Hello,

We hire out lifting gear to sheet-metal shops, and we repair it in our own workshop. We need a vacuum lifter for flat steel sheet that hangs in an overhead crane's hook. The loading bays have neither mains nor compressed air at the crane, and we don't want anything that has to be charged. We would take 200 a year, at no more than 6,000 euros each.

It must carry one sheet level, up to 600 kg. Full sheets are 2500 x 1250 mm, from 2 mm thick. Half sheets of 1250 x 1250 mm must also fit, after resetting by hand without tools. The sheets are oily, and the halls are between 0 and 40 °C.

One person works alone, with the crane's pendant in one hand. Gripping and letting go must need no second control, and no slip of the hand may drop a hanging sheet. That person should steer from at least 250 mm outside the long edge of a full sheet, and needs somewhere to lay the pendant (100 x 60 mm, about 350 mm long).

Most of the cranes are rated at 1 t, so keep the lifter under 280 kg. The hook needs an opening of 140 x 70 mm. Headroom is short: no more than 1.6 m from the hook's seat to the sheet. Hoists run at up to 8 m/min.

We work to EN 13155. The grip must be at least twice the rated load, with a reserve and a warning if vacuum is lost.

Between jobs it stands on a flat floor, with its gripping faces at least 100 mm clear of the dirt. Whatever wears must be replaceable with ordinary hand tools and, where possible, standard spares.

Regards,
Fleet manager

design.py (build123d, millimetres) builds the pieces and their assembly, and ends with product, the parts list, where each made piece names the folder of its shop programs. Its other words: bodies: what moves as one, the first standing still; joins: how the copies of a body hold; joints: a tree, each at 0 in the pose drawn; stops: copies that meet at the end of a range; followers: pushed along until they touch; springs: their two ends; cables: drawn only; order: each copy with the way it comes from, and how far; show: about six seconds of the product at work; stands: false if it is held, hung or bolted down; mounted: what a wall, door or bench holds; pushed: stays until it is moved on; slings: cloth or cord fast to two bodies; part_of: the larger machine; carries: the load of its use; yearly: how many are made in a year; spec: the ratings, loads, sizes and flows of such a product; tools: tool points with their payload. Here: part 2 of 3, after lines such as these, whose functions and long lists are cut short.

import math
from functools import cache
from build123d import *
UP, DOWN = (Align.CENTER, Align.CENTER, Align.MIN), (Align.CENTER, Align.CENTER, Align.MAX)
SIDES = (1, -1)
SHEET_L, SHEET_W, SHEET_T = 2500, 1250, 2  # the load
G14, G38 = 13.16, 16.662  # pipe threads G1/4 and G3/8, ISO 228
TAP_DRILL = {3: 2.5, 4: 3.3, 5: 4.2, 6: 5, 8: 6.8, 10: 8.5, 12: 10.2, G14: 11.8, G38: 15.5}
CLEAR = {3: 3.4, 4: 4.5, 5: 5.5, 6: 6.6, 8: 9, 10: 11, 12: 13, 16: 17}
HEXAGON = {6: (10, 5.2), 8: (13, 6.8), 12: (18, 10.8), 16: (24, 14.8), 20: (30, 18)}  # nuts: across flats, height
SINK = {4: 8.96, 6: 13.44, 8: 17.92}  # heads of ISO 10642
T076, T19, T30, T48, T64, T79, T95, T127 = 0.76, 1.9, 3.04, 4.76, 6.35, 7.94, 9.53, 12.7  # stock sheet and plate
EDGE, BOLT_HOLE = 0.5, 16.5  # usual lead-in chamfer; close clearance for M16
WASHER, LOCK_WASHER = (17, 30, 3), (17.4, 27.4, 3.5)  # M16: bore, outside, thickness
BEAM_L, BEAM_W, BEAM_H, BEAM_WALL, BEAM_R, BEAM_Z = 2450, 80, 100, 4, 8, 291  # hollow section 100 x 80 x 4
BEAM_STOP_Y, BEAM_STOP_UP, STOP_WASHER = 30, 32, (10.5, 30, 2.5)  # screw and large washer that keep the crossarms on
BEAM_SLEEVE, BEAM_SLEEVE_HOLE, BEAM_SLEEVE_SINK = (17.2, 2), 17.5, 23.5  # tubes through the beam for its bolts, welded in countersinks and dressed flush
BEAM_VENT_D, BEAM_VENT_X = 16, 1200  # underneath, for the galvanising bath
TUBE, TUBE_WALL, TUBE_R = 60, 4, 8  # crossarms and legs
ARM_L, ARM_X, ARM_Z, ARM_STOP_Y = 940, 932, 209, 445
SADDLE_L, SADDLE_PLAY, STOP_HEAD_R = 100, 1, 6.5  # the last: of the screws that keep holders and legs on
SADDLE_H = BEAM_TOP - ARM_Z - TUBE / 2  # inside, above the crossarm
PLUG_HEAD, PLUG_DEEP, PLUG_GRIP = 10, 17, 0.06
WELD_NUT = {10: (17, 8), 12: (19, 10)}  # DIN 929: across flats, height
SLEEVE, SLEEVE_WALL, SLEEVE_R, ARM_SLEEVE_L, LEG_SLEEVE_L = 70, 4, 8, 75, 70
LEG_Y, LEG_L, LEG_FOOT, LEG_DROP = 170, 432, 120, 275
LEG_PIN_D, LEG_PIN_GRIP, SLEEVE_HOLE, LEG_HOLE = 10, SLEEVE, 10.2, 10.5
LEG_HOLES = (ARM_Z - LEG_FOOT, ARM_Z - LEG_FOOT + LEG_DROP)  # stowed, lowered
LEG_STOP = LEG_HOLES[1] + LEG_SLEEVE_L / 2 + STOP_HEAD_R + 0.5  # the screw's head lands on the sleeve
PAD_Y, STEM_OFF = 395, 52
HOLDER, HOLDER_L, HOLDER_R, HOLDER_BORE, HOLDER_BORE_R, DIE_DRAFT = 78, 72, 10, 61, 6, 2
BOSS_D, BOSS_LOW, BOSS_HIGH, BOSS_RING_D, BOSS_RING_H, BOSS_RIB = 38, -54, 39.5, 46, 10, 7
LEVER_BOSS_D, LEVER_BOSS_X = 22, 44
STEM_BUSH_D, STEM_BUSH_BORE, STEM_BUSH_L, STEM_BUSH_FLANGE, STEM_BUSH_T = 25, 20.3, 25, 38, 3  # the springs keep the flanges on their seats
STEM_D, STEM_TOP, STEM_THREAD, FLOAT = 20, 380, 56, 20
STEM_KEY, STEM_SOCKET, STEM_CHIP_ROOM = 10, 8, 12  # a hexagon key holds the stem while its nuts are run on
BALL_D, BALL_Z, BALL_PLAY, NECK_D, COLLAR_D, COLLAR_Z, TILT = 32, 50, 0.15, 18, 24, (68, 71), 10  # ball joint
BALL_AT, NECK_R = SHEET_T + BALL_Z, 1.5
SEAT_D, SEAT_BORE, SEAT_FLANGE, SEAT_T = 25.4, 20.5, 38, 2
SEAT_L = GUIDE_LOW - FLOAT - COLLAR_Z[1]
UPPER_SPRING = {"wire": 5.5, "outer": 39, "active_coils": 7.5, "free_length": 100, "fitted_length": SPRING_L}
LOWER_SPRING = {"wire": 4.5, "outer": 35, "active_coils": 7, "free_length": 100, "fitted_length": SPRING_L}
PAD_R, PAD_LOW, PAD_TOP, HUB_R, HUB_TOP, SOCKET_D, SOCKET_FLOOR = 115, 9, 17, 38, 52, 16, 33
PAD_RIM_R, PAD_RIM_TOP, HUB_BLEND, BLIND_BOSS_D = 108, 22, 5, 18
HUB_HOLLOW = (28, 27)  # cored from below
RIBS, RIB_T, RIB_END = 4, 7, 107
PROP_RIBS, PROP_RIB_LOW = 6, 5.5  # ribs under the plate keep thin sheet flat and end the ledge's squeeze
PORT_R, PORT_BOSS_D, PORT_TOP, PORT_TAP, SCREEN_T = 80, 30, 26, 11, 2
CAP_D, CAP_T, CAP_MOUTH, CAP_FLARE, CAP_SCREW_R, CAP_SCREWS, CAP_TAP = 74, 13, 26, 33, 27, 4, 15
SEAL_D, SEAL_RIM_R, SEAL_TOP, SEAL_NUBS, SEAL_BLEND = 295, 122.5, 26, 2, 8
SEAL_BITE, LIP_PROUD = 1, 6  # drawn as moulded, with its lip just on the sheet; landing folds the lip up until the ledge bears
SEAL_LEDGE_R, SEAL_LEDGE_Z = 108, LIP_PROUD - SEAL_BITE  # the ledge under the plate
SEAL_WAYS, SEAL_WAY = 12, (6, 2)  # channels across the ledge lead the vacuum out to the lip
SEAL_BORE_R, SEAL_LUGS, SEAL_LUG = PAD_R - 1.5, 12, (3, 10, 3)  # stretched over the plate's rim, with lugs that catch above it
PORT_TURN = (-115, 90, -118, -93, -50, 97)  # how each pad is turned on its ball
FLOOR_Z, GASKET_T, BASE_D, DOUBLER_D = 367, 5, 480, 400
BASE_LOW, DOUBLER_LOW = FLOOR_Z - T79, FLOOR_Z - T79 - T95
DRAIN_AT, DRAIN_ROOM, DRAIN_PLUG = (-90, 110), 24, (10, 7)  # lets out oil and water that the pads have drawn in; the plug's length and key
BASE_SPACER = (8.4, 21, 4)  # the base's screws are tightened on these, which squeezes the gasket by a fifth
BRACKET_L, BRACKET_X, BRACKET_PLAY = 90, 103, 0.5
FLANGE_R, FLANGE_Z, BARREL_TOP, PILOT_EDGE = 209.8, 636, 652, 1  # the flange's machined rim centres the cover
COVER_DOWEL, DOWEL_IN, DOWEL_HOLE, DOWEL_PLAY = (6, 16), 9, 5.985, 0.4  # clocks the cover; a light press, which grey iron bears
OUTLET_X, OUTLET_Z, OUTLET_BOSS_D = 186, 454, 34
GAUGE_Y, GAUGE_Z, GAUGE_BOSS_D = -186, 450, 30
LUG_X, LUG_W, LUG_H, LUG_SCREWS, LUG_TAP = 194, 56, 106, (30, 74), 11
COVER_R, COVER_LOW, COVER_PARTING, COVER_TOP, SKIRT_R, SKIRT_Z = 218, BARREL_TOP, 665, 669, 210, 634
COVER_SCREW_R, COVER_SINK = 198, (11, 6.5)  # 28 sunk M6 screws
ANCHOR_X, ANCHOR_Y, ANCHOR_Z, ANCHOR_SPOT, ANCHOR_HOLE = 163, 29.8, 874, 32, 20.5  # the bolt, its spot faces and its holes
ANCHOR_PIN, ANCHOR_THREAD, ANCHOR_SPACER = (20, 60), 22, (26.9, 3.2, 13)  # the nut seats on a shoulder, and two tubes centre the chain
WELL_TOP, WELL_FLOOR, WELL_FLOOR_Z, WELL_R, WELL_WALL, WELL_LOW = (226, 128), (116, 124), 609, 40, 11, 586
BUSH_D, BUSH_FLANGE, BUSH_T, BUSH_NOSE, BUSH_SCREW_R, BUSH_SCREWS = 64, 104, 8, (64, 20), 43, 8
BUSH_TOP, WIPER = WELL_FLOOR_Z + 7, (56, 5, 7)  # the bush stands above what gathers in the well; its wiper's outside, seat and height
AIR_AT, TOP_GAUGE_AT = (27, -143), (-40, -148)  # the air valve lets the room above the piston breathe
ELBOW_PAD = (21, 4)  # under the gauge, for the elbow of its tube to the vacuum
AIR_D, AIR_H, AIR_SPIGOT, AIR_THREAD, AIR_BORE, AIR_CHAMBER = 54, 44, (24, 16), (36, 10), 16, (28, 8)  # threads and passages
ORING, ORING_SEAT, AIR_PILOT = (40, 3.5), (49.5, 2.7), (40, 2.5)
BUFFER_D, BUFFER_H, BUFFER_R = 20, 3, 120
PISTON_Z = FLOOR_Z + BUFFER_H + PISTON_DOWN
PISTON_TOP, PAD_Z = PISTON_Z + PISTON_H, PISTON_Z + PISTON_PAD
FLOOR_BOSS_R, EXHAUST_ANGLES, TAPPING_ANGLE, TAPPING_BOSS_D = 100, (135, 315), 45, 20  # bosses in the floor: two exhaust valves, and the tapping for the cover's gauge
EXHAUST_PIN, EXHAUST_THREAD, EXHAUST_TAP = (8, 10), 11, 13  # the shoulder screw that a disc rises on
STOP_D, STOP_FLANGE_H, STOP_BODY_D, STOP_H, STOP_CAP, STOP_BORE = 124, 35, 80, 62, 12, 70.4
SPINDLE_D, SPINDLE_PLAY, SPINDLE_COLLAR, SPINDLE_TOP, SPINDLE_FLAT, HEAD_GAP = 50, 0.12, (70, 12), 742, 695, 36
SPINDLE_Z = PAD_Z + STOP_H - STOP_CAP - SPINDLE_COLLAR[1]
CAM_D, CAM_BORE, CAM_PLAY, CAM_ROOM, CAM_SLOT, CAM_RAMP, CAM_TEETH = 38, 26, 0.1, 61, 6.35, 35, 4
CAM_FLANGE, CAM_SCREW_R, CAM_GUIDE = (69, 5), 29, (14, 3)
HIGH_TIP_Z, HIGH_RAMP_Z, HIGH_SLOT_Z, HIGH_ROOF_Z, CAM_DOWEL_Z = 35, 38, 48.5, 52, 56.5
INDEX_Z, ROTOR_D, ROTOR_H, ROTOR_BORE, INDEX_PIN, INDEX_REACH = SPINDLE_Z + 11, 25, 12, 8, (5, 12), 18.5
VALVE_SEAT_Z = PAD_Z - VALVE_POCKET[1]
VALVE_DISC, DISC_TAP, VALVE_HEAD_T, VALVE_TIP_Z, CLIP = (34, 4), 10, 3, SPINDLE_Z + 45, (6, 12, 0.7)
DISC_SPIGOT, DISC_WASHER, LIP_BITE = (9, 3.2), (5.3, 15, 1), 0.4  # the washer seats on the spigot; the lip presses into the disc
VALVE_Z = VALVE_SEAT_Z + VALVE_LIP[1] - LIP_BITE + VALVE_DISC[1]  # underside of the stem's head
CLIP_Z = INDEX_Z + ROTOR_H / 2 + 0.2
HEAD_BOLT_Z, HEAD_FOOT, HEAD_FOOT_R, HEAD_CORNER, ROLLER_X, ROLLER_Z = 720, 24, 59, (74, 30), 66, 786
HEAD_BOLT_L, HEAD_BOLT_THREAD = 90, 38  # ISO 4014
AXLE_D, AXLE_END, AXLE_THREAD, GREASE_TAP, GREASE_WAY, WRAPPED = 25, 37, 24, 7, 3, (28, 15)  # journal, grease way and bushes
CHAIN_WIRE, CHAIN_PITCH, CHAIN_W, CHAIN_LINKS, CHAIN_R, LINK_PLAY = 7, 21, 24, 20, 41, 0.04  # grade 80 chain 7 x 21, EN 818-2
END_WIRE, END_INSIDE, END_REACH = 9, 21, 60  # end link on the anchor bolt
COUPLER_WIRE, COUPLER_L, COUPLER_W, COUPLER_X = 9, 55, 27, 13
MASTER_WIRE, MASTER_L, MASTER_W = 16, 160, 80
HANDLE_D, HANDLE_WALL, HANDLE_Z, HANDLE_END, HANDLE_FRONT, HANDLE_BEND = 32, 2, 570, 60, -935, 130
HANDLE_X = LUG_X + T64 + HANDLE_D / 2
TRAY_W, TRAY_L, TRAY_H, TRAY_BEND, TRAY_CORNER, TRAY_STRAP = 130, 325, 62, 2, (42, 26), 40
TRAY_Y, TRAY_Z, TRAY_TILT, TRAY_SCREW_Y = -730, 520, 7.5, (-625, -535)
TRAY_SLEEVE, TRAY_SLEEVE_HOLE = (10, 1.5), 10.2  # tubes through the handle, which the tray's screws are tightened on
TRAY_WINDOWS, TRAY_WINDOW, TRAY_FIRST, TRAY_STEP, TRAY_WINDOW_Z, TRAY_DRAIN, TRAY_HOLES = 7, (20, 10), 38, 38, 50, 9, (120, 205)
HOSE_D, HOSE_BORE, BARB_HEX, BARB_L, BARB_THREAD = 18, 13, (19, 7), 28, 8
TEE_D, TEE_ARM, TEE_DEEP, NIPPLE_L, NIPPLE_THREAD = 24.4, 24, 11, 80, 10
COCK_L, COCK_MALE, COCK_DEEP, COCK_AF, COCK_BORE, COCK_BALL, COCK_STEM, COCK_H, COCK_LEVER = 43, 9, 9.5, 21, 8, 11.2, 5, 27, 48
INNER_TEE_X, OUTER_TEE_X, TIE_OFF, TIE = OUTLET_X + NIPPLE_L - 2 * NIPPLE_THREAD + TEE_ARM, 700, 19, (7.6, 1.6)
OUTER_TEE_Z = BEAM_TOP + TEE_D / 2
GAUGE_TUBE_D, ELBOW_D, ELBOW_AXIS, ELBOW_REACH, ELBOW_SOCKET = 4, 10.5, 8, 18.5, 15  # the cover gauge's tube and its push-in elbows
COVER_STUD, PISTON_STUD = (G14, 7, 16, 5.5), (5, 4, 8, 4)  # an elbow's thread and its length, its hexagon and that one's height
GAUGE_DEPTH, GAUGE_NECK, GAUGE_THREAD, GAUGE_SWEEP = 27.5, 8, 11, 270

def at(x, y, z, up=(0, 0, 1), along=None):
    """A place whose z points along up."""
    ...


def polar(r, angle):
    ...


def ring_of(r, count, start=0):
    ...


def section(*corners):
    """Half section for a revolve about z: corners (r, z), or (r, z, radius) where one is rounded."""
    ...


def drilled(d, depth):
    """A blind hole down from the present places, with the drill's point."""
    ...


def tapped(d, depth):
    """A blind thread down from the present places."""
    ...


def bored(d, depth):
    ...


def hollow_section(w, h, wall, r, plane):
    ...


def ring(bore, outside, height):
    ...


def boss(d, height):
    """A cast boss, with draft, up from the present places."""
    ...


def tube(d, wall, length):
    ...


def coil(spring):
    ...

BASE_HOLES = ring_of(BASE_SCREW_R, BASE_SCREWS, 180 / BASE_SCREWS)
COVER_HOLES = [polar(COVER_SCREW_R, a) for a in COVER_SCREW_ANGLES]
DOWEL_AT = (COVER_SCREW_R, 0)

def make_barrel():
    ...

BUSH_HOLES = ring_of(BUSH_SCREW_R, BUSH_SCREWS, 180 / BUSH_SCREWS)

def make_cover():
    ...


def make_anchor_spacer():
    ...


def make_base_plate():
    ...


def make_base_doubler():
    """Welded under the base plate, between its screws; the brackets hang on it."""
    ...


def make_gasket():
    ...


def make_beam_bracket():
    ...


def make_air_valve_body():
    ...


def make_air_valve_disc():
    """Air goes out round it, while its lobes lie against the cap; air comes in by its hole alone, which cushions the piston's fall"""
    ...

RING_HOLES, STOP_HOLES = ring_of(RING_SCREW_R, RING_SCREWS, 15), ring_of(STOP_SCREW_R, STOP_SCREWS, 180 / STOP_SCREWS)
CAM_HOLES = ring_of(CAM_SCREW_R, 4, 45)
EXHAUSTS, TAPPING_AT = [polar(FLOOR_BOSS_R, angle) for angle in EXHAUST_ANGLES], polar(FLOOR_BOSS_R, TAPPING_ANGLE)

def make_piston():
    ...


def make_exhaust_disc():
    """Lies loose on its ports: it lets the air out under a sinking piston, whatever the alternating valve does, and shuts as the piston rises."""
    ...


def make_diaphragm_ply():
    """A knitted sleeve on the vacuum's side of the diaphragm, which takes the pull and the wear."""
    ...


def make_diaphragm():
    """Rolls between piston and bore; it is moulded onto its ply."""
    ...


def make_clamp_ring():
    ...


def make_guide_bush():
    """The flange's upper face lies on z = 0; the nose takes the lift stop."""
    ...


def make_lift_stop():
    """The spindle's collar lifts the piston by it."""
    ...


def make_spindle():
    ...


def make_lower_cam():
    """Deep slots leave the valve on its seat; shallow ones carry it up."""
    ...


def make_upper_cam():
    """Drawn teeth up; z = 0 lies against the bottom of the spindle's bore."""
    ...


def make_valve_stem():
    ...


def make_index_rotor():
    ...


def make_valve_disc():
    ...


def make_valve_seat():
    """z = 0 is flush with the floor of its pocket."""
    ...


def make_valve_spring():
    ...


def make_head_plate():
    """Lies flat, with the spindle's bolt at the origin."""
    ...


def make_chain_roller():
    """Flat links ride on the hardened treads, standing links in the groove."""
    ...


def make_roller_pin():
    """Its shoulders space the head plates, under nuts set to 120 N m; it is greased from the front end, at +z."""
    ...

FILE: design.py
# ================================================================ handle and tray
TRAY_AT = Location((HANDLE_X + HANDLE_D / 2, TRAY_Y, TRAY_Z), (TRAY_TILT, 0, 0))
TRAY_SCREWS = [tuple(round(v, 1) for v in (TRAY_AT.inverse() * Pos(0, y, HANDLE_Z)).position)[1:] for y in TRAY_SCREW_Y]
TRAY_WINDOW_Y = [TRAY_FIRST + TRAY_STEP * k for k in range(TRAY_WINDOWS)]


def make_handle():
    with BuildPart() as p:
        with BuildLine():
            FilletPolyline((HANDLE_X, HANDLE_END), (HANDLE_X, HANDLE_FRONT), (-HANDLE_X, HANDLE_FRONT), (-HANDLE_X, HANDLE_END), radius=HANDLE_BEND)
        with BuildSketch(Plane((HANDLE_X, HANDLE_END, 0), z_dir=(0, -1, 0))):
            Circle(HANDLE_D / 2)
            Circle(HANDLE_D / 2 - HANDLE_WALL, mode=Mode.SUBTRACT)
        sweep()
        with Locations(*[at(HANDLE_X + HANDLE_D / 2, y, 0, (1, 0, 0)) for y in TRAY_SCREW_Y]):
            bored(TRAY_SLEEVE_HOLE, HANDLE_D)
    return p.part


def make_tray_sleeve():
    return tube(*TRAY_SLEEVE, HANDLE_D)


def make_handle_lug():
    with BuildPart() as p:
        with BuildSketch():
            SlotOverall(LUG_H, LUG_W, rotation=90)
            with GridLocations(*LUG_SCREWS, 2, 2):
                Circle(CLEAR[6] / 2, mode=Mode.SUBTRACT)
        extrude(amount=T64)
    return p.part


def make_tray():
    """A channel for the hoist's pendant, with a strap across its low end. The origin is the front lower corner on the handle's side."""
    bend = TRAY_BEND + T19
    with BuildPart() as p:
        with BuildSketch(Plane.XZ.offset(-bend)):
            RectangleRounded(TRAY_W, 2 * TRAY_H, bend, align=(Align.MIN, Align.MIN))
            with Locations((T19, T19)):
                RectangleRounded(TRAY_W - 2 * T19, 2 * TRAY_H, TRAY_BEND, align=(Align.MIN, Align.MIN), mode=Mode.SUBTRACT)
            Rectangle(TRAY_W, TRAY_H, align=(Align.MIN, Align.MIN), mode=Mode.INTERSECT)
        extrude(amount=TRAY_L - bend, dir=(0, 1, 0))
        with BuildSketch(Plane.XY.offset(TRAY_H - TRAY_STRAP)):  # the strap, folded in from the outer wall
            with Locations((TRAY_W - bend, bend)):
                Circle(bend)
                Circle(TRAY_BEND, mode=Mode.SUBTRACT)
                Rectangle(bend, bend, align=(Align.MIN, Align.MAX), mode=Mode.INTERSECT)
            Rectangle(TRAY_W - bend, T19, align=(Align.MIN, Align.MIN))
        extrude(amount=TRAY_STRAP)
        with BuildSketch(Plane.YZ):
            Polygon((TRAY_L, TRAY_H - TRAY_CORNER[1]), (TRAY_L, TRAY_H), (TRAY_L - TRAY_CORNER[0], TRAY_H), align=None)
            with Locations(*[(y, TRAY_WINDOW_Z) for y in TRAY_WINDOW_Y]):
                Rectangle(*TRAY_WINDOW)
        extrude(amount=TRAY_W, mode=Mode.SUBTRACT)
        with Locations(*[(x, y, 0) for x in (0, TRAY_W) for y in TRAY_WINDOW_Y]):  # slots through the two bends
            Box(2 * TRAY_DRAIN, TRAY_WINDOW[0], 2 * TRAY_DRAIN, mode=Mode.SUBTRACT)
        with Locations(*[at(T19, y, z, (1, 0, 0)) for y, z in TRAY_SCREWS], *[at(TRAY_W, y, TRAY_H / 2, (1, 0, 0)) for y in TRAY_HOLES]):
            bored(CLEAR[6], T19)
    return p.part


# ================================================================ beam, crossarms and legs
def make_beam():
    with BuildPart() as p:
        extrude(hollow_section(BEAM_W, BEAM_H, BEAM_WALL, BEAM_R, Plane.YZ), amount=BEAM_L / 2, both=True)
        with Locations(*[at(s * BRACKET_X, e * BEAM_W / 2, 0, (0, e, 0)) for s in SIDES for e in SIDES]):
            CounterSinkHole(BEAM_SLEEVE_HOLE / 2, BEAM_SLEEVE_SINK / 2, BEAM_WALL + 1, 90)
        with Locations(*[at(s * BEAM_VENT_X, 0, -BEAM_H / 2, (0, 0, -1)) for s in SIDES]):
            bored(BEAM_VENT_D, BEAM_WALL + 1)
    return p.part


def make_beam_sleeve():
    return tube(*BEAM_SLEEVE, BEAM_W)


def make_beam_end():
    with BuildPart() as p:
        with BuildSketch():
            RectangleRounded(BEAM_W - 2, BEAM_H - 2, BEAM_R - 1)
            with Locations((BEAM_STOP_Y, BEAM_STOP_UP)):
                Circle(5, mode=Mode.SUBTRACT)  # M10
        extrude(amount=T127)
    return p.part


def make_crossarm():
    with BuildPart() as p:
        extrude(hollow_section(TUBE, TUBE, TUBE_WALL, TUBE_R, Plane.XZ), amount=ARM_L / 2, both=True)
        with Locations(*[(0, s * ARM_STOP_Y, TUBE / 2) for s in SIDES]):
            bored(CLEAR[8], TUBE_WALL + 1)
    return p.part


def make_saddle():
    """Hangs a crossarm on the beam; its legs stand on z = 0."""
    inside = BEAM_W + 2 * SADDLE_PLAY
    with BuildPart() as p:
        with BuildSketch(Plane.YZ):
            RectangleRounded(inside + 2 * T64, 2 * (SADDLE_H + T64), BEAM_R + T64)
            RectangleRounded(inside, 2 * SADDLE_H, BEAM_R, mode=Mode.SUBTRACT)
            Rectangle(2 * inside, 2 * SADDLE_H, align=(Align.CENTER, Align.MAX), mode=Mode.SUBTRACT)
        extrude(amount=SADDLE_L / 2, both=True)
        with Locations(at(0, -inside / 2, SADDLE_H - BEAM_H / 2, (0, 1, 0))):
            bored(CLEAR[12], T64)
    return p.part


def make_arm_sleeve():
    with BuildPart() as p:
        extrude(hollow_section(SLEEVE, SLEEVE, SLEEVE_WALL, SLEEVE_R, Plane.XZ), amount=ARM_SLEEVE_L / 2, both=True)
        with Locations(at(-SLEEVE / 2, 0, 0, (-1, 0, 0))):
            bored(CLEAR[10], SLEEVE_WALL + 1)
    return p.part


def make_leg_sleeve():
    with BuildPart() as p:
        extrude(hollow_section(SLEEVE, SLEEVE, SLEEVE_WALL, SLEEVE_R, Plane.XY), amount=LEG_SLEEVE_L / 2, both=True)
        with Locations(at(0, SLEEVE / 2, 0, (0, 1, 0))):
            bored(SLEEVE_HOLE, SLEEVE)
    return p.part


def make_leg():
    with BuildPart() as p:
        extrude(hollow_section(TUBE, TUBE, TUBE_WALL, TUBE_R, Plane.XY), amount=LEG_L)
        with Locations(*[at(0, TUBE / 2, z, (0, 1, 0)) for z in LEG_HOLES]):
            bored(LEG_HOLE, TUBE)
        with Locations(at(0, -TUBE / 2, LEG_STOP, (0, -1, 0))):
            bored(CLEAR[8], TUBE_WALL + 1)
    return p.part


# ================================================================ pad units
def holder_body():
    """The holder's outside, parted on y = 0."""
    rise = BOSS_RING_D / 2 * math.tan(math.radians(DIE_DRAFT))
    with BuildPart() as p:
        with BuildSketch(Plane.XZ):
            RectangleRounded(HOLDER, HOLDER, HOLDER_R)
        extrude(amount=HOLDER_L / 2, both=True, taper=DIE_DRAFT)
        with Locations((-STEM_OFF, 0, BOSS_LOW)):
            Cylinder(BOSS_D / 2, BOSS_HIGH - BOSS_LOW, align=UP)
        for low, foot, head in ((BOSS_LOW, 0, rise), ((BOSS_LOW + BOSS_HIGH - BOSS_RING_H) / 2, rise, rise), (BOSS_HIGH - BOSS_RING_H, rise, 0)):
            with BuildPart(mode=Mode.PRIVATE) as band:
                revolve(section((0, low), (BOSS_RING_D / 2, low + foot), (BOSS_RING_D / 2, low + BOSS_RING_H - head), (0, low + BOSS_RING_H)))
            with Locations((-STEM_OFF, 0)):
                add(band.part)
        with Locations((-STEM_OFF - BOSS_D / 2, 0, BOSS_LOW + 1)):
            Cylinder(BOSS_RIB / 2, BOSS_HIGH - BOSS_LOW - 2, align=UP)
        with Locations(at(LEVER_BOSS_X, 0, 0, (1, 0, 0))):
            Cylinder(LEVER_BOSS_D / 2, 10, align=DOWN)
    return p.part


def make_pad_holder():
    with BuildPart() as p:
        add(holder_body())
        with BuildSketch(Plane.XZ):
            RectangleRounded(HOLDER_BORE, HOLDER_BORE, HOLDER_BORE_R)
        extrude(amount=HOLDER_L, both=True, mode=Mode.SUBTRACT)
        with Locations((-STEM_OFF, 0, BOSS_HIGH)):
            bored(STEM_BUSH_D, BOSS_HIGH - BOSS_LOW)
        with Locations(at(LEVER_BOSS_X, 0, 0, (1, 0, 0))):
            bored(10, 15)
    return p.part


def make_stem_bush():
    """The flange's seat lies on z = 0."""
    shank = STEM_BUSH_D / 2 + 0.04
    with BuildPart() as p:
        revolve(section((STEM_BUSH_BORE / 2, -STEM_BUSH_L), (shank - EDGE, -STEM_BUSH_L), (shank, 1.5 - STEM_BUSH_L), (shank, 0), (STEM_BUSH_FLANGE / 2, 0), (STEM_BUSH_FLANGE / 2, STEM_BUSH_T),
                        (STEM_BUSH_BORE / 2, STEM_BUSH_T)))
    return p.part


def make_pad_stem():
    """The ball's centre is the origin."""
    ball, shank, top, (low, high) = (BALL_D - BALL_PLAY) / 2, STEM_D / 2, STEM_TOP - BALL_AT, (z - BALL_AT for z in COLLAR_Z)
    with BuildPart() as p:
        revolve(section((0, 0), (NECK_D / 2, 0), (NECK_D / 2, low), (COLLAR_D / 2, low), (COLLAR_D / 2, high), (shank, high), (shank, top - 1.6), (shank - 1.6, top), (0, top)))
        Sphere(ball)
        fillet([e for e in p.edges().filter_by(GeomType.CIRCLE) if abs(e.radius - NECK_D / 2) < 0.01], NECK_R)
        with Locations((0, 0, 1.5 - ball)):
            bored(BALL_D, 2)
        with Locations((0, 0, top)):
            drilled(STEM_KEY, STEM_CHIP_ROOM)
        with BuildSketch(Plane.XY.offset(top)):
            RegularPolygon(STEM_KEY / 2 + 0.05, 6, major_radius=False)
        extrude(amount=-STEM_SOCKET, mode=Mode.SUBTRACT)
    return p.part


def make_spring_seat():
    """Guides a spring, and ends the stem's travel before the coils close"""
    with BuildPart() as p:
        revolve(section((SEAT_BORE / 2, 0), (SEAT_FLANGE / 2, 0), (SEAT_FLANGE / 2, SEAT_T), (SEAT_D / 2, SEAT_T), (SEAT_D / 2, SEAT_L - 1), (SEAT_D / 2 - 0.3, SEAT_L), (SEAT_BORE / 2, SEAT_L)))
    return p.part


def make_upper_spring():
    return coil(UPPER_SPRING)


def make_lower_spring():
    return coil(LOWER_SPRING)


CAP_HOLES = ring_of(CAP_SCREW_R, CAP_SCREWS, 45)
CAP_WAIST = BALL_Z - HUB_TOP + math.sqrt(BALL_D**2 - CAP_MOUTH**2) / 2


def make_ball_cap():
    with BuildPart() as p:
        revolve(section((CAP_MOUTH / 2, 0), (CAP_D / 2, 0), (CAP_D / 2, CAP_T - 1.5), (CAP_D / 2 - 1.5, CAP_T), (CAP_FLARE / 2, CAP_T), (CAP_MOUTH / 2, CAP_WAIST + 1), (CAP_MOUTH / 2, CAP_WAIST)))
        with Locations((0, 0, BALL_Z - HUB_TOP)):
            Sphere(BALL_D / 2, mode=Mode.SUBTRACT)
        with Locations(*[(x, y, CAP_T) for x, y in CAP_HOLES]):
            CounterSinkHole(CLEAR[6] / 2, SINK[6] / 2, CAP_T, 90)
    return p.part


def pad_body(stock=0):
    """The plate as cast, with stock on its hub; the hose port lies on +x."""
    hollow, roof = HUB_HOLLOW
    with BuildPart() as p:
        revolve(section((0, roof), (hollow - 1.5, roof, 6), (hollow, PAD_LOW, 2), (PAD_R, PAD_LOW), (PAD_R - 0.4, PAD_RIM_TOP), (PAD_RIM_R + 1, PAD_RIM_TOP, 1), (PAD_RIM_R, PAD_TOP, 2),
                        (HUB_R + 1.2, PAD_TOP, HUB_BLEND), (HUB_R - stock / 30, HUB_TOP + stock), (0, HUB_TOP + stock)))
        with BuildPart(mode=Mode.PRIVATE) as rib:
            with BuildSketch(Plane.XZ):
                Polygon((HUB_R - 4, PAD_TOP - 1), (RIB_END + 2, PAD_TOP - 1), (HUB_R - 4, HUB_TOP - 1), align=None)
            extrude(amount=RIB_T, both=True)
            with BuildSketch(Plane.YZ):
                Polygon((-RIB_T / 2, PAD_TOP - 1), (RIB_T / 2, PAD_TOP - 1), (RIB_T / 2 - 1.3, HUB_TOP), (1.3 - RIB_T / 2, HUB_TOP), align=None)
            extrude(amount=PAD_R, mode=Mode.INTERSECT)
        with PolarLocations(0, RIBS, 180 / RIBS):
            add(rib.part)
        with BuildPart(mode=Mode.PRIVATE) as prop:
            with BuildSketch(Plane.XY.offset(PAD_LOW)):
                SlotCenterPoint(((HUB_R + RIB_END - 5) / 2, 0), (RIB_END - 5, 0), RIB_T)
            extrude(amount=PROP_RIB_LOW - PAD_LOW, taper=5)
        with PolarLocations(0, PROP_RIBS, 180 / PROP_RIBS):
            add(prop.part)
        for x, d in ((PORT_R, PORT_BOSS_D), (-PORT_R, BLIND_BOSS_D)):
            with Locations((x, 0, PAD_TOP)):
                boss(d - 2, PORT_TOP - PAD_TOP)
    return p.part


def make_pad_plate():
    with BuildPart() as p:
        add(pad_body())
        with Locations((0, 0, BALL_Z)):
            Sphere(BALL_D / 2, mode=Mode.SUBTRACT)
        with Locations((0, 0, HUB_TOP)):
            bored(BALL_D, HUB_TOP - BALL_Z)
            bored(SOCKET_D, HUB_TOP - SOCKET_FLOOR)
            with Locations(*CAP_HOLES):
                tapped(6, CAP_TAP)
        with Locations((PORT_R, 0, PORT_TOP)):  # G3/8, with the screen below it
            bored(TAP_DRILL[G38], PORT_TOP)
            bored(G38, PORT_TAP)
    return p.part


SEAL_OUTSIDE = [(SEAL_BORE_R, SEAL_TOP, 1), (SEAL_RIM_R, SEAL_TOP, 2), (SEAL_RIM_R, 13, SEAL_BLEND), (SEAL_D / 2, 1)]
SEAL_UNDERSIDE = [(SEAL_D / 2, -SEAL_BITE), (SEAL_D / 2 - 4, -SEAL_BITE), (SEAL_RIM_R + 1, SEAL_LEDGE_Z + 3, 1.5), (SEAL_RIM_R - 2, SEAL_LEDGE_Z), (SEAL_LEDGE_R, SEAL_LEDGE_Z)]


def make_pad_seal():
    with BuildPart() as p:
        revolve(section(*SEAL_OUTSIDE, *SEAL_UNDERSIDE, (SEAL_LEDGE_R, PAD_LOW), (SEAL_BORE_R, PAD_LOW)))
        with Locations((0, 0, SEAL_LEDGE_Z)):
            with PolarLocations((SEAL_LEDGE_R + SEAL_RIM_R) / 2, SEAL_WAYS, 180 / SEAL_WAYS):
                Box(SEAL_RIM_R - SEAL_LEDGE_R + 2, *SEAL_WAY, align=UP, mode=Mode.SUBTRACT)
        with Locations((0, 0, PAD_RIM_TOP)):
            with PolarLocations(SEAL_BORE_R - 0.5, SEAL_LUGS, 180 / SEAL_LUGS):
                Box(*SEAL_LUG, align=UP)
        with Locations((0, 0, SEAL_TOP - 1)):  # nubs to pull it off by
            with PolarLocations((SEAL_BORE_R + SEAL_RIM_R) / 2 - 1, SEAL_NUBS):
                Cone(3.5, 3, 5, align=UP)
    return p.part


# ================================================================ bought parts
def hexagon(across, height, z=0):
    """A chamfered hexagon from z upward."""
    corner, drop = across / math.sqrt(3), across * 0.045
    with BuildPart() as p:
        with BuildSketch(Plane.XY.offset(z)):
            RegularPolygon(across / 2, 6, major_radius=False)
        extrude(amount=height)
        revolve(section((0, z), (across / 2 - 0.1, z), (corner + 0.1, z + drop), (corner + 0.1, z + height - drop), (across / 2 - 0.1, z + height), (0, z + height)), mode=Mode.INTERSECT)
    return p.part


def screw(head, d, length, key=0):
    """A head on z = 0, with its shank and socket."""
    with BuildPart() as p:
        add(head)
        revolve(section((0, 0), (0, -length), (d * 0.42, -length), (d / 2, d * 0.08 - length), (d / 2, 0)))
        if key:
            with BuildSketch(Plane.XY.offset(head.bounding_box().max.Z)):
                RegularPolygon(key / 2, 6, major_radius=False)
            extrude(amount=-0.5 * d, mode=Mode.SUBTRACT)
    return p.part


def cap_screw(d, length):
    across, key = {6: (10, 5), 8: (13, 6), 10: (16, 8), 12: (18, 10)}[d]
    return screw(revolve(section((0, 0), (across / 2, 0), (across / 2, 0.9 * d), (across / 2 - 0.1 * d, d), (0, d))), d, length, key)


def button_screw(d, length):
    across, key = {3: (5.7, 2), 5: (9.5, 3), 6: (10.5, 4)}[d]
    return screw(revolve(section((0, 0), (across / 2, 0), (across / 2, 0.1 * d), (across * 0.42, 0.3 * d), (0.42 * d, 0.55 * d), (0, 0.55 * d))), d, length, key)


def sunk_screw(d, length):
    return screw(revolve(section((0, 0), (0, (d - SINK[d]) / 2), (d / 2, (d - SINK[d]) / 2), (SINK[d] / 2, 0))), d, length, {4: 2.5, 6: 4, 8: 5}[d])


def make_head_bolt():
    return screw(hexagon(HEXAGON[16][0], 10), 16, HEAD_BOLT_L)


def nut(d, kind="plain"):
    across, height = WELD_NUT[d] if kind == "weld" else HEXAGON[d]
    with BuildPart() as p:
        add(hexagon(across, 0.8 * d if kind == "dome" else height))
        if kind == "lock":
            with Locations((0, 0, height)):
                Cone(0.47 * across, 0.4 * across, 0.3 * d, align=UP)
        if kind == "dome":
            revolve(section((0, 0.8 * d), (0.475 * across, 0.8 * d), (0.475 * across, 2 * d, 0.47 * across), (0, 2 * d)))
        Cylinder(d / 2, 1.2 * d if kind == "dome" else 2 * d, align=UP, mode=Mode.SUBTRACT)
    return p.part


def shoulder_screw(shoulder, d, thread, neck, head, key):
    """ISO 7379; the end of its shoulder lies on z = 0. Shoulder, neck and head: diameter and length."""
    (r, length), (waist, relief), (across, high) = ((size / 2, long) for size, long in (shoulder, neck, head))
    with BuildPart() as p:
        revolve(section((0, -thread), (0.425 * d, -thread), (d / 2, 0.075 * d - thread), (d / 2, -relief), (waist, -relief), (waist, 0), (r, 0), (r, length),
                        (across, length), (across, length + high - 0.08 * across), (0.92 * across, length + high), (0, length + high)))
        with BuildSketch(Plane.XY.offset(length + high)):
            RegularPolygon(key / 2, 6, major_radius=False)
        extrude(amount=-0.6 * high, mode=Mode.SUBTRACT)
    return p.part


def make_anchor_bolt():
    return shoulder_screw(ANCHOR_PIN, 16, ANCHOR_THREAD, (13.2, 4.8), (30, 14), 10)


def make_exhaust_screw():
    return shoulder_screw(EXHAUST_PIN, 6, EXHAUST_THREAD, (4.6, 2.6), (13, 5.5), 4)


def make_drain_plug():
    """DIN 906; its outer end lies on z = 0."""
    length, key = DRAIN_PLUG
    with BuildPart() as p:
        Cylinder(G14 / 2, length, align=DOWN)
        with BuildSketch():
            RegularPolygon(key / 2, 6, major_radius=False)
        extrude(amount=-length / 2, mode=Mode.SUBTRACT)
    return p.part


def make_wiper():
    """Its case stands on z = 0; the lip is drawn as it lies on the spindle."""
    (outside, seat, high), lip = WIPER, (SPINDLE_D - SPINDLE_PLAY) / 2 - 0.02
    with BuildPart() as p:
        revolve(section((lip + 0.5, 0), (outside / 2 + 0.02, 0), (outside / 2 + 0.02, seat), (lip + 1.8, seat), (lip + 0.6, high), (lip, high), (lip, high - 0.8), (lip + 0.5, seat - 1)))
    return p.part


def elbow(d, length, across, height):
    """Aimed, then locked by its hexagon, whose seat lies on z = 0; it takes the tube from +x."""
    axis = height + ELBOW_AXIS
    with BuildPart() as p:
        add(hexagon(across, height))
        Cylinder(d / 2, length, align=DOWN)
        with Locations((0, 0, height)):
            Cylinder(ELBOW_D / 2, ELBOW_AXIS + ELBOW_D / 2, align=UP)
        with Locations(at(ELBOW_REACH, 0, axis, (1, 0, 0))):
            Cylinder(ELBOW_D / 2 - 0.25, ELBOW_REACH, align=DOWN)
            bored(GAUGE_TUBE_D + 0.2, ELBOW_SOCKET)
            bored(2.2, ELBOW_REACH)
        with Locations((0, 0, axis + 1.5)):
            bored(2.5, axis + 1.5 + length)
    return p.part


def make_lock_washer():
    with BuildPart() as p:
        add(ring(*LOCK_WASHER))
        with Locations(Location((LOCK_WASHER[1] / 2, 0, LOCK_WASHER[2] / 2), (30, 0, 0))):  # the slanting split
            Box(LOCK_WASHER[1] / 2, 0.7, 14, mode=Mode.SUBTRACT)
    return p.part


def make_e_clip():
    with BuildPart() as p:
        add(ring(*CLIP))
        with Locations((CLIP[1] / 2, 0)):
            Box(CLIP[1], 0.87 * CLIP[0], 2, mode=Mode.SUBTRACT)
    return p.part


def make_o_ring():
    with BuildPart() as p:
        Torus(sum(ORING) / 2, ORING[1] / 2)
    return p.part


def make_buffer():
    with BuildPart() as p:
        Cone(0.42 * BUFFER_D, BUFFER_D / 2, BUFFER_H, align=DOWN)
    return p.part


def make_grease_nipple():
    with BuildPart() as p:
        add(hexagon(7, 3))
        revolve(section((0.8, -5.5), (3, -5.5), (3, 0), (2.4, 1), (2.4, 6), (3.25, 8, 1.5), (2, 10.5), (0.8, 10.5)))
    return p.part


def make_pad_screen():
    with BuildPart() as p:
        with BuildSketch():
            Circle(TAP_DRILL[G38] / 2 + 0.035)
            with HexLocations(1.7, 3, 3):
                Circle(1.3, mode=Mode.SUBTRACT)
        extrude(amount=SCREEN_T)
    return p.part


def make_tube_plug():
    with BuildPart() as p:
        with BuildSketch():
            RectangleRounded(TUBE, TUBE, TUBE_R)
        extrude(amount=PLUG_HEAD)
        fillet(p.faces().sort_by(Axis.Z)[-1].edges(), 4)
        with BuildSketch():
            RectangleRounded(TUBE - 2 * TUBE_WALL + PLUG_GRIP, TUBE - 2 * TUBE_WALL + PLUG_GRIP, TUBE_R - TUBE_WALL)
            RectangleRounded(TUBE - 2 * TUBE_WALL - 5, TUBE - 2 * TUBE_WALL - 5, 2, mode=Mode.SUBTRACT)
        extrude(amount=-PLUG_DEEP)
    return p.part


def make_handle_plug():
    inside = (HANDLE_D + PLUG_GRIP) / 2 - HANDLE_WALL
    with BuildPart() as p:
        revolve(section((0, 0), (inside - 2, 0), (inside - 2, -15), (inside, -15), (inside, 0), (HANDLE_D / 2, 0), (HANDLE_D / 2, 10, 9), (0, 10)))
    return p.part


KNOB_STUD, LEVER_STUD = 30, 20


def make_star_knob():
    """DIN 6336, 63 across, bored for its stud; the hub's face lies on z = 0."""
    with BuildPart() as p:
        with BuildSketch(Plane.XY.offset(21)) as star:
            Circle(31.5)
            with PolarLocations(35.3, 7):
                Circle(9.5, mode=Mode.SUBTRACT)
            fillet(star.vertices(), 3.8)
        extrude(amount=21)
        revolve(section((0, 21), (33, 21), (33, 35), (20, 42, 20), (0, 42)), mode=Mode.INTERSECT)
        revolve(section((0, 0), (10, 0), (10, 14), (16, 21), (0, 21)))
        Cylinder(6.5, 16, align=UP, mode=Mode.SUBTRACT)
    return p.part


def stud(d, length, collar, height):
    """The steel insert of a knob or lever."""
    with BuildPart() as p:
        revolve(section((0, -length), (0.4 * d, -length), (d / 2, 0.1 * d - length), (d / 2, 0), (collar / 2, 0), (collar / 2, height), (0, height)))
    return p.part


def make_lever():
    """Adjustable clamping lever, 92 long; its insert's seat lies on z = 0."""
    with BuildPart() as p:
        for x, z, w, h in ((0, 25, 15.5, 12.5), (28, 32, 13.5, 10.5), (60, 41, 14, 10), (92, 50, 15, 9)):
            with BuildSketch(Plane((x, 0, z), x_dir=(0, 1, 0), z_dir=(1, 0, 0))):
                Ellipse(w / 2, h / 2)
        loft()
        revolve(section((0, 9), (12.5, 9), (11, 36, 2), (4, 36), (4, 34), (0, 34)))
    return p.part


def make_leg_pin():
    """A detent pin; its shoulder seats on z = 0."""
    with BuildPart() as p:
        revolve(section((0, -LEG_PIN_GRIP - 10), (3.5, -LEG_PIN_GRIP - 10), (LEG_PIN_D / 2, -LEG_PIN_GRIP - 8.5), (LEG_PIN_D / 2, 0), (7, 0), (7, 3), (5, 3), (5, 14), (0, 14)))
        with Locations((LEG_PIN_D / 2 - 1.95, 0, -LEG_PIN_GRIP - 2.3)):
            Sphere(2)
        with Locations(at(6, 0, 9, (1, 0, 0))):
            bored(4, 12)
    return p.part


def make_pin_ring():
    with BuildPart() as p:
        Torus(19, 1.1)
    return p.part


def oval(wire, length, width):
    """A welded link in the xz plane, along x; length and width are those of the wire's centre line."""
    with BuildPart() as p:
        with BuildSketch(Plane.XZ, mode=Mode.PRIVATE) as way:
            SlotOverall(length, width)
        with BuildSketch(Plane.YZ):
            with Locations((0, width / 2)):
                Circle(wire / 2)
        sweep(path=way.sketch.wire())
    return p.part


def make_coupling_link():
    with BuildPart() as p:
        add(oval(COUPLER_WIRE, COUPLER_L, COUPLER_W))
        Cylinder(4, COUPLER_W + 16)  # load pin
        Cylinder(5, 12)
        with Locations(*[(0, 0, s * COUPLER_W / 2) for s in SIDES]):
            Cylinder(8, 12)
    return p.part


def make_tee():
    """Three G3/8 sockets: the run along x, the branch along +y."""
    ways = [at(0, 0, 0, way) for way in ((1, 0, 0), (-1, 0, 0), (0, 1, 0))]
    with BuildPart() as p:
        with Locations(ways[0]):
            Cylinder(TEE_D / 2 - 1.5, 2 * TEE_ARM)
        with Locations(ways[2]):
            Cylinder(TEE_D / 2 - 2.5, TEE_ARM, align=UP)
        with Locations(*ways):
            with Locations((0, 0, TEE_ARM)):
                Cylinder(TEE_D / 2, TEE_DEEP, align=DOWN)
                bored(G38, TEE_DEEP)
        with Locations(ways[0]):
            Cylinder(6, 2 * TEE_ARM, mode=Mode.SUBTRACT)
        with Locations(ways[2]):
            Cylinder(5.5, TEE_ARM, align=UP, mode=Mode.SUBTRACT)
    return p.part


def make_nipple():
    with BuildPart() as p:
        Cylinder(G38 / 2, NIPPLE_L, align=UP)
        add(hexagon(19, NIPPLE_L - 2 * NIPPLE_THREAD - 24, NIPPLE_THREAD + 12))
        Hole(5.5)
    return p.part


def make_hose_barb():
    across, height = BARB_HEX
    teeth = [c for k in range(5) for c in ((HOSE_BORE / 2 - 0.1, height + 5.5 + 4.5 * k), (7.15, height + 5.5 + 4.5 * k))]
    with BuildPart() as p:
        add(hexagon(across, height))
        revolve(section((0, -BARB_THREAD), (G38 / 2 - 0.8, -BARB_THREAD), (G38 / 2, 0.8 - BARB_THREAD), (G38 / 2, 0), (HOSE_BORE / 2 - 0.1, 1),
                        *teeth, (HOSE_BORE / 2 - 0.1, height + BARB_L), (0, height + BARB_L)))
        Hole(5)
    return p.part


def make_hose_clip():
    with BuildPart() as p:
        Cylinder(HOSE_D / 2 + 0.7, 9)
        with Locations(at(HOSE_D / 2 + 3, 0, 0, (0, 1, 0))):  # worm and its housing
            Cylinder(4, 13)
            add(hexagon(7, 5, 6.5))
        Hole(HOSE_D / 2 - 0.3)
    return p.part

def make_ball_valve_body():
    """Along x, the male end at -x."""
    half, way = COCK_L / 2, at(0, 0, 0, (1, 0, 0), (0, 1, 0))
    with BuildPart() as p:
        with Locations(way):
            Cylinder(G38 / 2, COCK_L)
            with Locations((0, 0, COCK_MALE - half)):
                Cylinder(COCK_AF / 2 - 0.5, COCK_L - COCK_MALE, align=UP)
            add([hexagon(COCK_AF, 5, COCK_MALE - half), hexagon(COCK_AF, 11.5, half - 11.5)])
        Cylinder(COCK_STEM / 2 + 2.5, 0.62 * COCK_H, align=UP)
        with Locations(way * Pos(0, 0, half)):
            CounterBoreHole(COCK_BORE / 2, G38 / 2, COCK_DEEP, COCK_L)
        Sphere(COCK_BALL / 2 + 0.15, mode=Mode.SUBTRACT)
        Cylinder(COCK_STEM / 2 + 0.1, COCK_H, align=UP, mode=Mode.SUBTRACT)
    return p.part


def make_ball_valve_lever():
    low = 0.62 * COCK_H + 0.3
    with BuildPart() as p:
        Sphere(COCK_BALL / 2)
        Cylinder(COCK_STEM / 2, low + 7, align=UP)
        with Locations(at(0, 0, 0, (1, 0, 0))):
            Cylinder(COCK_BORE / 2, COCK_L, mode=Mode.SUBTRACT)
        with BuildSketch(Plane.XZ):
            Polygon((-6, low), (8, low), (19, low + 11), (COCK_LEVER, low + 11), (COCK_LEVER, low + 14), (18, low + 14), (7, low + 3), (-6, low + 3), align=None)
        extrude(amount=5.5, both=True)
    return p.part


def make_cable_tie():
    """Drawn round the beam, whose axis is x, and the tee's branch on top of it."""
    with BuildPart() as p:
        with BuildSketch(Plane.YZ) as band:
            lean = 17  # degrees, half the angle from the vertical at which the strap leaves the beam's corners and meets the tee
            (tx, ty), (cx, cy) = polar(TEE_D / 2, 90 - lean * 2), polar(BEAM_R, 90 - lean * 2)
            top, corner = OUTER_TEE_Z - BEAM_Z, (BEAM_W / 2 - BEAM_R, BEAM_H / 2 - BEAM_R)
            RectangleRounded(BEAM_W, BEAM_H, BEAM_R)
            Polygon((corner[0] + cx, corner[1] + cy), (tx, top + ty), (-tx, top + ty), (-corner[0] - cx, corner[1] + cy), align=None)
            with Locations((0, top)):
                Circle(TEE_D / 2)
            inside = band.sketch_local.face()
            offset(amount=TIE[1])
            with Locations((0, -BEAM_H / 2 - 3.8)):  # ratchet head
                Rectangle(11.8, 7.6)
            add(inside, mode=Mode.SUBTRACT)
        extrude(amount=TIE[0] / 2, both=True)
    return p.part


def gauge_case(size):
    """The case's back lies on z = 0."""
    r = size / 2 - 0.5
    with BuildPart() as p:
        revolve(section((0, 0), (r - 1, 0, 2), (r - 1, GAUGE_DEPTH - 6), (r, GAUGE_DEPTH - 6), (r, GAUGE_DEPTH, 0.9), (r - 2.5, GAUGE_DEPTH), (r - 2.5, GAUGE_DEPTH - 5), (0, GAUGE_DEPTH - 5)))
        with Locations((0, 0, GAUGE_DEPTH)):
            bored(3.1, 12)
    return p.part


def gauge_dial(size):
    with BuildPart() as p:
        with BuildSketch(Plane.XY.offset(GAUGE_DEPTH - 5)):
            Circle(size / 2 - 3.1)
            Circle(1.55, mode=Mode.SUBTRACT)
            with PolarLocations(size * 0.36, 21, -45, GAUGE_SWEEP, endpoint=True):  # the scale's ticks
                Rectangle(size * 0.08, size * 0.014, mode=Mode.SUBTRACT)
        extrude(amount=0.5)
    return p.part


def gauge_pointer(size):
    with BuildPart() as p:
        with BuildSketch(Plane.XY.offset(GAUGE_DEPTH - 4.4)):
            Circle(size * 0.05)
            Polygon((-size * 0.025, -size * 0.13), (size * 0.025, -size * 0.13), (0.25, size * 0.36), (-0.25, size * 0.36), align=None)
        extrude(amount=0.5)
        with Locations((0, 0, GAUGE_DEPTH - 4.4)):
            Cylinder(1.5, 7, align=DOWN)
    return p.part


def make_sheet():
    with BuildPart() as p:
        Box(SHEET_L, SHEET_W, SHEET_T, align=UP)
    return p.part


def make_gauge_stem():
    """G1/4 with spanner flats; the thread's shoulder lies on z = 0."""
    with BuildPart() as p:
        Box(14, 14, GAUGE_NECK, align=UP)
        Cylinder(G14 / 2, GAUGE_THREAD, align=DOWN)
        bored(2.5, GAUGE_THREAD)
    return p.part


# ================================================================ the reeving of a chain
STANDING, FLAT = CHAIN_PITCH - CHAIN_WIRE - 2 * LINK_PLAY, CHAIN_PITCH + CHAIN_WIRE  # between the hinges of a link
CHORDS = [END_REACH] + [FLAT, STANDING] * (CHAIN_LINKS // 2)
CHORDS[-1] -= (COUPLER_WIRE - CHAIN_WIRE) / 2


@cache
def reeve(lift, slack=0):
    """Hinge points (x, z) of the right chain, from the anchor under the roller to the coupling link, with the rollers raised by lift. A slack chain sags in a wider bow."""
    bow, centre = CHAIN_R + slack, complex(ROLLER_X, ROLLER_Z + lift) + complex(*polar(slack, -25))
    anchor, top = complex(ANCHOR_X, ANCHOR_Z), complex(COUPLER_X, ROLLER_Z + 250)

    def touch(point, side):  # the angle at which a taut line from point meets the pitch circle
        return math.atan2((point - centre).imag, (point - centre).real) + side * math.acos(bow / abs(point - centre))

    def rim(angle):
        return centre + bow * complex(math.cos(angle), math.sin(angle))

    for _ in range(6):
        on, off = touch(anchor, -1), touch(top, 1) - 2 * math.pi
        tail, wrap = abs(rim(on) - anchor), bow * (on - off)

        def way(s):
            if s < tail:
                return anchor + (rim(on) - anchor) * s / tail
            return rim(on - (s - tail) / bow) if s < tail + wrap else rim(off) + (top - rim(off)) * (s - tail - wrap) / abs(top - rim(off))

        points, s = [anchor], 0
        for chord in CHORDS:
            s += chord
            for _ in range(8):
                s += chord - abs(way(s) - points[-1])
            points.append(way(s))
        top = complex(COUPLER_X, points[-1].imag)
    return [(q.real, q.imag) for q in points]


def headings(lift, slack=0):
    """Direction of each link, in degrees from +x toward +z."""
    points = reeve(lift, slack)
    return [math.degrees(math.atan2(b[1] - a[1], b[0] - a[0])) % -360 for a, b in zip(points, points[1:])]


def link_at(side, k):
    """Place of link k of a chain; link 0 is the end link, odd links lie flat on the roller."""
    x, z = reeve(0)[k]
    middle = (END_REACH - END_INSIDE / 2 + 0.5 + CHAIN_WIRE / 2) / 2 if k == 0 else FLAT / 2 if k % 2 else STANDING / 2
    return Rot(0, 0, 90 - 90 * side) * Pos(x, 0, z) * Rot(0, -headings(0)[k], 0) * Pos(middle, 0, 0) * Rot(90 * (k % 2), 0, 0)


END_L = END_REACH + CHAIN_WIRE / 2 + END_INSIDE / 2 - 0.5 + END_WIRE + 2 * LINK_PLAY
COUPLER_Z = reeve(0)[-1][1] + COUPLER_L / 2
MASTER_Z = COUPLER_Z + COUPLER_L / 2 + math.sqrt(((MASTER_W - COUPLER_WIRE) / 2 - LINK_PLAY) ** 2 - COUPLER_X**2) + (MASTER_L - MASTER_W) / 2

# ================================================================ places
FRONT, BACK, LOW = (0, -1, 0), (0, 1, 0), (0, 0, -1)
EAST = (1, 0, 0)
HALVES = [Rot(0, 0, 0), Rot(0, 0, 180)]  # right and left are alike, half a turn apart
ARMS = [ARM_X, 0, -ARM_X]
PADS = [(arm, end, side) for arm, sides in enumerate(((-1, -1), (-1, 1), (1, 1))) for end, side in zip((-1, 1), sides)]  # crossarm, its end, the stem's side
PAD_XY = [(ARMS[arm] + side * STEM_OFF, end * PAD_Y) for arm, end, side in PADS]
HOLDERS = [Location((ARMS[arm], end * PAD_Y, ARM_Z), (0, 0, 90 + 90 * side)) for arm, end, side in PADS]
PLATES = [Location((x, y, SHEET_T), (0, 0, turn)) for (x, y), turn in zip(PAD_XY, PORT_TURN)]
LEGS = [(side, end) for side in SIDES for end in (-1, 1)]
LEG_XY = [(side * (ARM_X + SLEEVE), end * LEG_Y) for side, end in LEGS]
ARM_SLEEVES = [Location((side * ARM_X, end * LEG_Y, ARM_Z), (0, 0, 90 - 90 * side)) for side, end in LEGS]
LEG_PLACES = [Location((x, y, LEG_FOOT), (0, 0, 90 + 90 * end)) for (x, y), (_, end) in zip(LEG_XY, LEGS)]
LEVER_HANG = (82, 80, 35, 60, 85, 80, 75, 70, 70, 10)  # degrees below the horizontal
LEVERS = [place * at(way * (TUBE / 2 + LEVER_STUD), 0, 0, (way, 0, 0), (0, way * math.cos(math.radians(hang)), -math.sin(math.radians(hang))))
          for place, way, hang in zip(HOLDERS + ARM_SLEEVES, [1] * 6 + [-1] * 4, LEVER_HANG)]
KNOBS = [at(x, -BEAM_W / 2 - KNOB_STUD, BEAM_Z, FRONT) for x in ARMS]
BEAM_ENDS = [at(BEAM_L / 2, 0, BEAM_Z, EAST, BACK), at(-BEAM_L / 2 - T127, 0, BEAM_Z, EAST, BACK)]
BEAM_STOPS = [at(s * (BEAM_L / 2 + T127), BEAM_STOP_Y, BEAM_Z + BEAM_STOP_UP, (s, 0, 0)) for s in SIDES]
INNER_TEES = [half * Pos(INNER_TEE_X, 0, OUTLET_Z) for half in HALVES]
OUTER_TEES = [half * Location((OUTER_TEE_X, 0, OUTER_TEE_Z), (0, 0, 90)) for half in HALVES]
COCK_OFF = TEE_ARM - COCK_MALE + COCK_L / 2
COCKS = [tee * Rot(0, 0, turn) * Pos(COCK_OFF, 0, 0) for tee, turn in
         ((OUTER_TEES[0], 180), (OUTER_TEES[0], 0), (INNER_TEES[1], 90), (INNER_TEES[0], 90), (OUTER_TEES[1], 0), (OUTER_TEES[1], 180))]  # one for each pad
BARBS = ([plate * Pos(PORT_R, 0, PORT_TOP) for plate in PLATES] + [cock * at(COCK_L / 2, 0, 0, EAST, BACK) for cock in COCKS]
         + [tee * at(TEE_ARM, 0, 0, EAST, BACK) for tee in INNER_TEES] + [tee * at(0, TEE_ARM, 0, BACK, (-1, 0, 0)) for tee in OUTER_TEES])
LOW_GAUGE = at(0, GAUGE_Y - GAUGE_NECK, GAUGE_Z, FRONT, EAST)
TOP_GAUGE = at(TOP_GAUGE_AT[0], TOP_GAUGE_AT[1] + 10, COVER_TOP + GAUGE_NECK + 23.5, FRONT, EAST)
COVER_ELBOW = at(*TOP_GAUGE_AT, COVER_LOW - ELBOW_PAD[1], LOW, BACK)
PISTON_ELBOW = Location((*TAPPING_AT, PAD_Z), (0, 0, TAPPING_ANGLE + 90))
HEAD_Y = HEAD_GAP / 2 + T127
ROLLERS = [at(s * ROLLER_X, 0, ROLLER_Z, FRONT, EAST) for s in SIDES]
BRACKET_Y = BEAM_W / 2 + BRACKET_PLAY + T95
ANCHORS = [at(s * ANCHOR_X, -ANCHOR_PIN[1] / 2, ANCHOR_Z, FRONT) for s in SIDES]
ARM_STOPS = [Pos(ARMS[arm], end * ARM_STOP_Y, ARM_Z + TUBE / 2) for arm, end, _ in PADS]
LEG_STOPS = [place * at(0, -TUBE / 2, LEG_STOP, FRONT) for place in LEG_PLACES]

if __name__ == "__main__":
    m6x12, m6x16, m8x16, lock_nut8 = cap_screw(6, 12), cap_screw(6, 16), cap_screw(8, 16), nut(8, "lock")
    washer16, lock_nut16 = ring(*WASHER), nut(16, "lock")
    chain_link, end_link = oval(CHAIN_WIRE, FLAT, CHAIN_W - CHAIN_WIRE), oval(END_WIRE, END_L, END_INSIDE + END_WIRE)
    gauge_stem, dowel = make_gauge_stem(), ring(0, *INDEX_PIN)

    def copies(piece, places):
        return [place * piece for place in places]

    assembly = Compound(children=[
        Pos(0, 0, BEAM_Z) * make_beam(),  # Beam-1
        *copies(make_beam_end(), BEAM_ENDS),  # Beam end
        *copies(make_beam_sleeve(), [at(s * BRACKET_X, -BEAM_W / 2, BEAM_Z, BACK) for s in SIDES]),  # Beam sleeve
        *copies(ring(*STOP_WASHER), BEAM_STOPS),  # Stop washer
        *copies(cap_screw(10, 16), [place * Pos(0, 0, STOP_WASHER[2]) for place in BEAM_STOPS]),  # Beam stop screw
        Pos(0, 0, BASE_LOW) * make_base_plate(),  # Base plate-1
        Pos(0, 0, DOUBLER_LOW) * make_base_doubler(),  # Base doubler-1
        at(*DRAIN_AT, FLOOR_Z - DRAIN_PLUG[0], LOW) * make_drain_plug(),  # Drain plug-1
        *copies(make_beam_bracket(), [at(s * BRACKET_X, y, BEAM_Z, FRONT, EAST) for s in SIDES for y in (T95 - BRACKET_Y, BRACKET_Y)]),  # Beam bracket
        *copies(cap_screw(12, 120), [at(s * BRACKET_X, -BRACKET_Y, BEAM_Z, FRONT) for s in SIDES]),  # Beam bolt
        *copies(nut(12, "lock"), [at(s * BRACKET_X, BRACKET_Y, BEAM_Z, BACK) for s in SIDES]),  # Beam nut
        Pos(0, 0, FLOOR_Z) * make_gasket(),  # Gasket-1
        *copies(ring(*BASE_SPACER), [Pos(x, y, FLOOR_Z) for x, y in BASE_HOLES]),  # Base spacer
        *copies(sunk_screw(8, 25), [at(x, y, BASE_LOW, LOW) for x, y in BASE_HOLES]),  # Base screw
        make_barrel(),  # Barrel-1
        Pos(*DOWEL_AT, BARREL_TOP - DOWEL_IN) * ring(0, *COVER_DOWEL),  # Cover dowel-1
        make_cover(),  # Cover-1
        *copies(cap_screw(6, 25), [Pos(x, y, COVER_TOP - COVER_SINK[1]) for x, y in COVER_HOLES]),  # Cover screw
        Pos(0, 0, WELL_LOW) * make_guide_bush(),  # Guide bush-1
        *copies(cap_screw(8, 25), [at(x, y, WELL_LOW - BUSH_T, LOW) for x, y in BUSH_HOLES]),  # Bush screw
        Pos(0, 0, BUSH_TOP - WIPER[1]) * make_wiper(),  # Wiper-1
        make_diaphragm(),  # Diaphragm-1
        make_diaphragm_ply(),  # Diaphragm ply-1
        Pos(0, 0, PISTON_Z) * make_piston(),  # Piston-1
        *copies(make_buffer(), [Pos(x, y, PISTON_Z) for x, y in ring_of(BUFFER_R, 4)]),  # Buffer
        Pos(0, 0, PISTON_TOP) * make_clamp_ring(),  # Clamp ring-1
        *copies(cap_screw(6, 20), [Pos(x, y, PISTON_TOP + T64) for x, y in RING_HOLES]),  # Ring screw
        *copies(make_exhaust_disc(), [Pos(x, y, PAD_Z) for x, y in EXHAUSTS]),  # Exhaust disc
        *copies(make_exhaust_screw(), [Pos(x, y, PAD_Z) for x, y in EXHAUSTS]),  # Exhaust screw
        PISTON_ELBOW * elbow(*PISTON_STUD),  # Piston elbow-1
        COVER_ELBOW * elbow(*COVER_STUD),  # Cover elbow-1
        Pos(0, 0, VALVE_SEAT_Z) * make_valve_seat(),  # Valve seat-1
        Pos(0, 0, PAD_Z) * make_lift_stop(),  # Lift stop-1
        *copies(cap_screw(10, 50), [Pos(x, y, PAD_Z + STOP_FLANGE_H) for x, y in STOP_HOLES]),  # Lift stop screw
        Pos(0, 0, SPINDLE_Z) * make_spindle(),  # Spindle-1
        Location((0, 0, SPINDLE_Z + CAM_ROOM), (180, 0, 0)) * Rot(0, 0, -45) * make_upper_cam(),  # Upper cam-1
        at(0, SPINDLE_D / 2 - EDGE, SPINDLE_Z + CAM_DOWEL_Z, FRONT) * dowel,  # Cam dowel-1
        Pos(0, 0, SPINDLE_Z) * make_lower_cam(),  # Lower cam-1
        *copies(sunk_screw(4, 12), [at(x, y, SPINDLE_Z - CAM_FLANGE[1], LOW) for x, y in CAM_HOLES]),  # Cam screw
        Pos(0, 0, VALVE_Z) * make_valve_stem(),  # Valve stem-1
        Pos(0, 0, VALVE_Z - VALVE_DISC[1]) * make_valve_disc(),  # Valve disc-1
        at(0, 0, VALVE_Z - DISC_SPIGOT[1], LOW) * ring(*DISC_WASHER),  # Disc washer-1
        at(0, 0, VALVE_Z - DISC_SPIGOT[1] - DISC_WASHER[2], LOW) * button_screw(5, 8),  # Disc screw-1
        Pos(0, 0, INDEX_Z) * make_index_rotor(),  # Index rotor-1
        *copies(dowel, [at(s * INDEX_REACH, 0, INDEX_Z, (-s, 0, 0)) for s in SIDES]),  # Index pin
        Pos(0, 0, CLIP_Z) * make_e_clip(),  # Rotor clip-1
        Pos(0, 0, CLIP_Z + CLIP[2]) * make_valve_spring(),  # Valve spring-1
        *copies(make_head_plate(), [at(0, y, HEAD_BOLT_Z, FRONT, EAST) for y in (-HEAD_GAP / 2, HEAD_Y)]),  # Head plate
        at(0, -HEAD_Y, HEAD_BOLT_Z, FRONT) * make_head_bolt(),  # Head bolt-1
        at(0, HEAD_Y, HEAD_BOLT_Z, BACK) * washer16,  # Head washer-1
        at(0, HEAD_Y + WASHER[2], HEAD_BOLT_Z, BACK) * lock_nut16,  # Head nut-1
        *copies(make_roller_pin(), ROLLERS),  # Roller pin
        *copies(washer16, [at(s * ROLLER_X, e * HEAD_Y, ROLLER_Z, (0, e, 0)) for s in SIDES for e in (-1, 1)]),  # Pin washer
        *copies(lock_nut16, [at(s * ROLLER_X, e * (HEAD_Y + WASHER[2]), ROLLER_Z, (0, e, 0)) for s in SIDES for e in (-1, 1)]),  # Pin nut
        *copies(make_grease_nipple(), [place * Pos(0, 0, HEAD_GAP / 2 + AXLE_END) for place in ROLLERS]),  # Grease nipple
        *copies(make_chain_roller(), ROLLERS),  # Chain roller
        *copies(ring(AXLE_D, *WRAPPED), [place * Pos(0, 0, z) for place in ROLLERS for z in (2, -2 - WRAPPED[1])]),  # Roller bush
        *copies(make_anchor_bolt(), [place * Rot(180, 0, 0) for place in ANCHORS]),  # Anchor bolt
        *copies(make_anchor_spacer(), [at(s * ANCHOR_X, e * (END_WIRE / 2 + 0.5), ANCHOR_Z, (0, e, 0)) for s in SIDES for e in SIDES]),  # Anchor spacer
        *copies(washer16, ANCHORS),  # Anchor washer
        *copies(make_lock_washer(), [place * Pos(0, 0, WASHER[2]) for place in ANCHORS]),  # Anchor lock washer
        *copies(nut(16, "dome"), [place * Pos(0, 0, WASHER[2] + LOCK_WASHER[2]) for place in ANCHORS]),  # Anchor nut
        *copies(end_link, [link_at(s, 0) for s in SIDES]),  # End link
        *copies(chain_link, [link_at(s, k + 1) for s in SIDES for k in range(CHAIN_LINKS)]),  # Chain link
        *copies(make_coupling_link(), [at(s * COUPLER_X, 0, COUPLER_Z, BACK, (0, 0, 1)) for s in SIDES]),  # Coupling link
        Location((0, 0, MASTER_Z), (0, 90, 0)) * oval(MASTER_WIRE, MASTER_L + MASTER_WIRE, MASTER_W + MASTER_WIRE),  # Master link-1
        Pos(*AIR_AT, COVER_TOP - ORING_SEAT[1] / 2) * make_o_ring(),  # O-ring-1
        Pos(*AIR_AT, COVER_TOP) * make_air_valve_body(),  # Air valve body-1
        Pos(*AIR_AT, COVER_TOP + AIR_H + AIR_THREAD[1] - AIR_CHAMBER[1]) * make_air_valve_disc(),  # Air valve disc-1
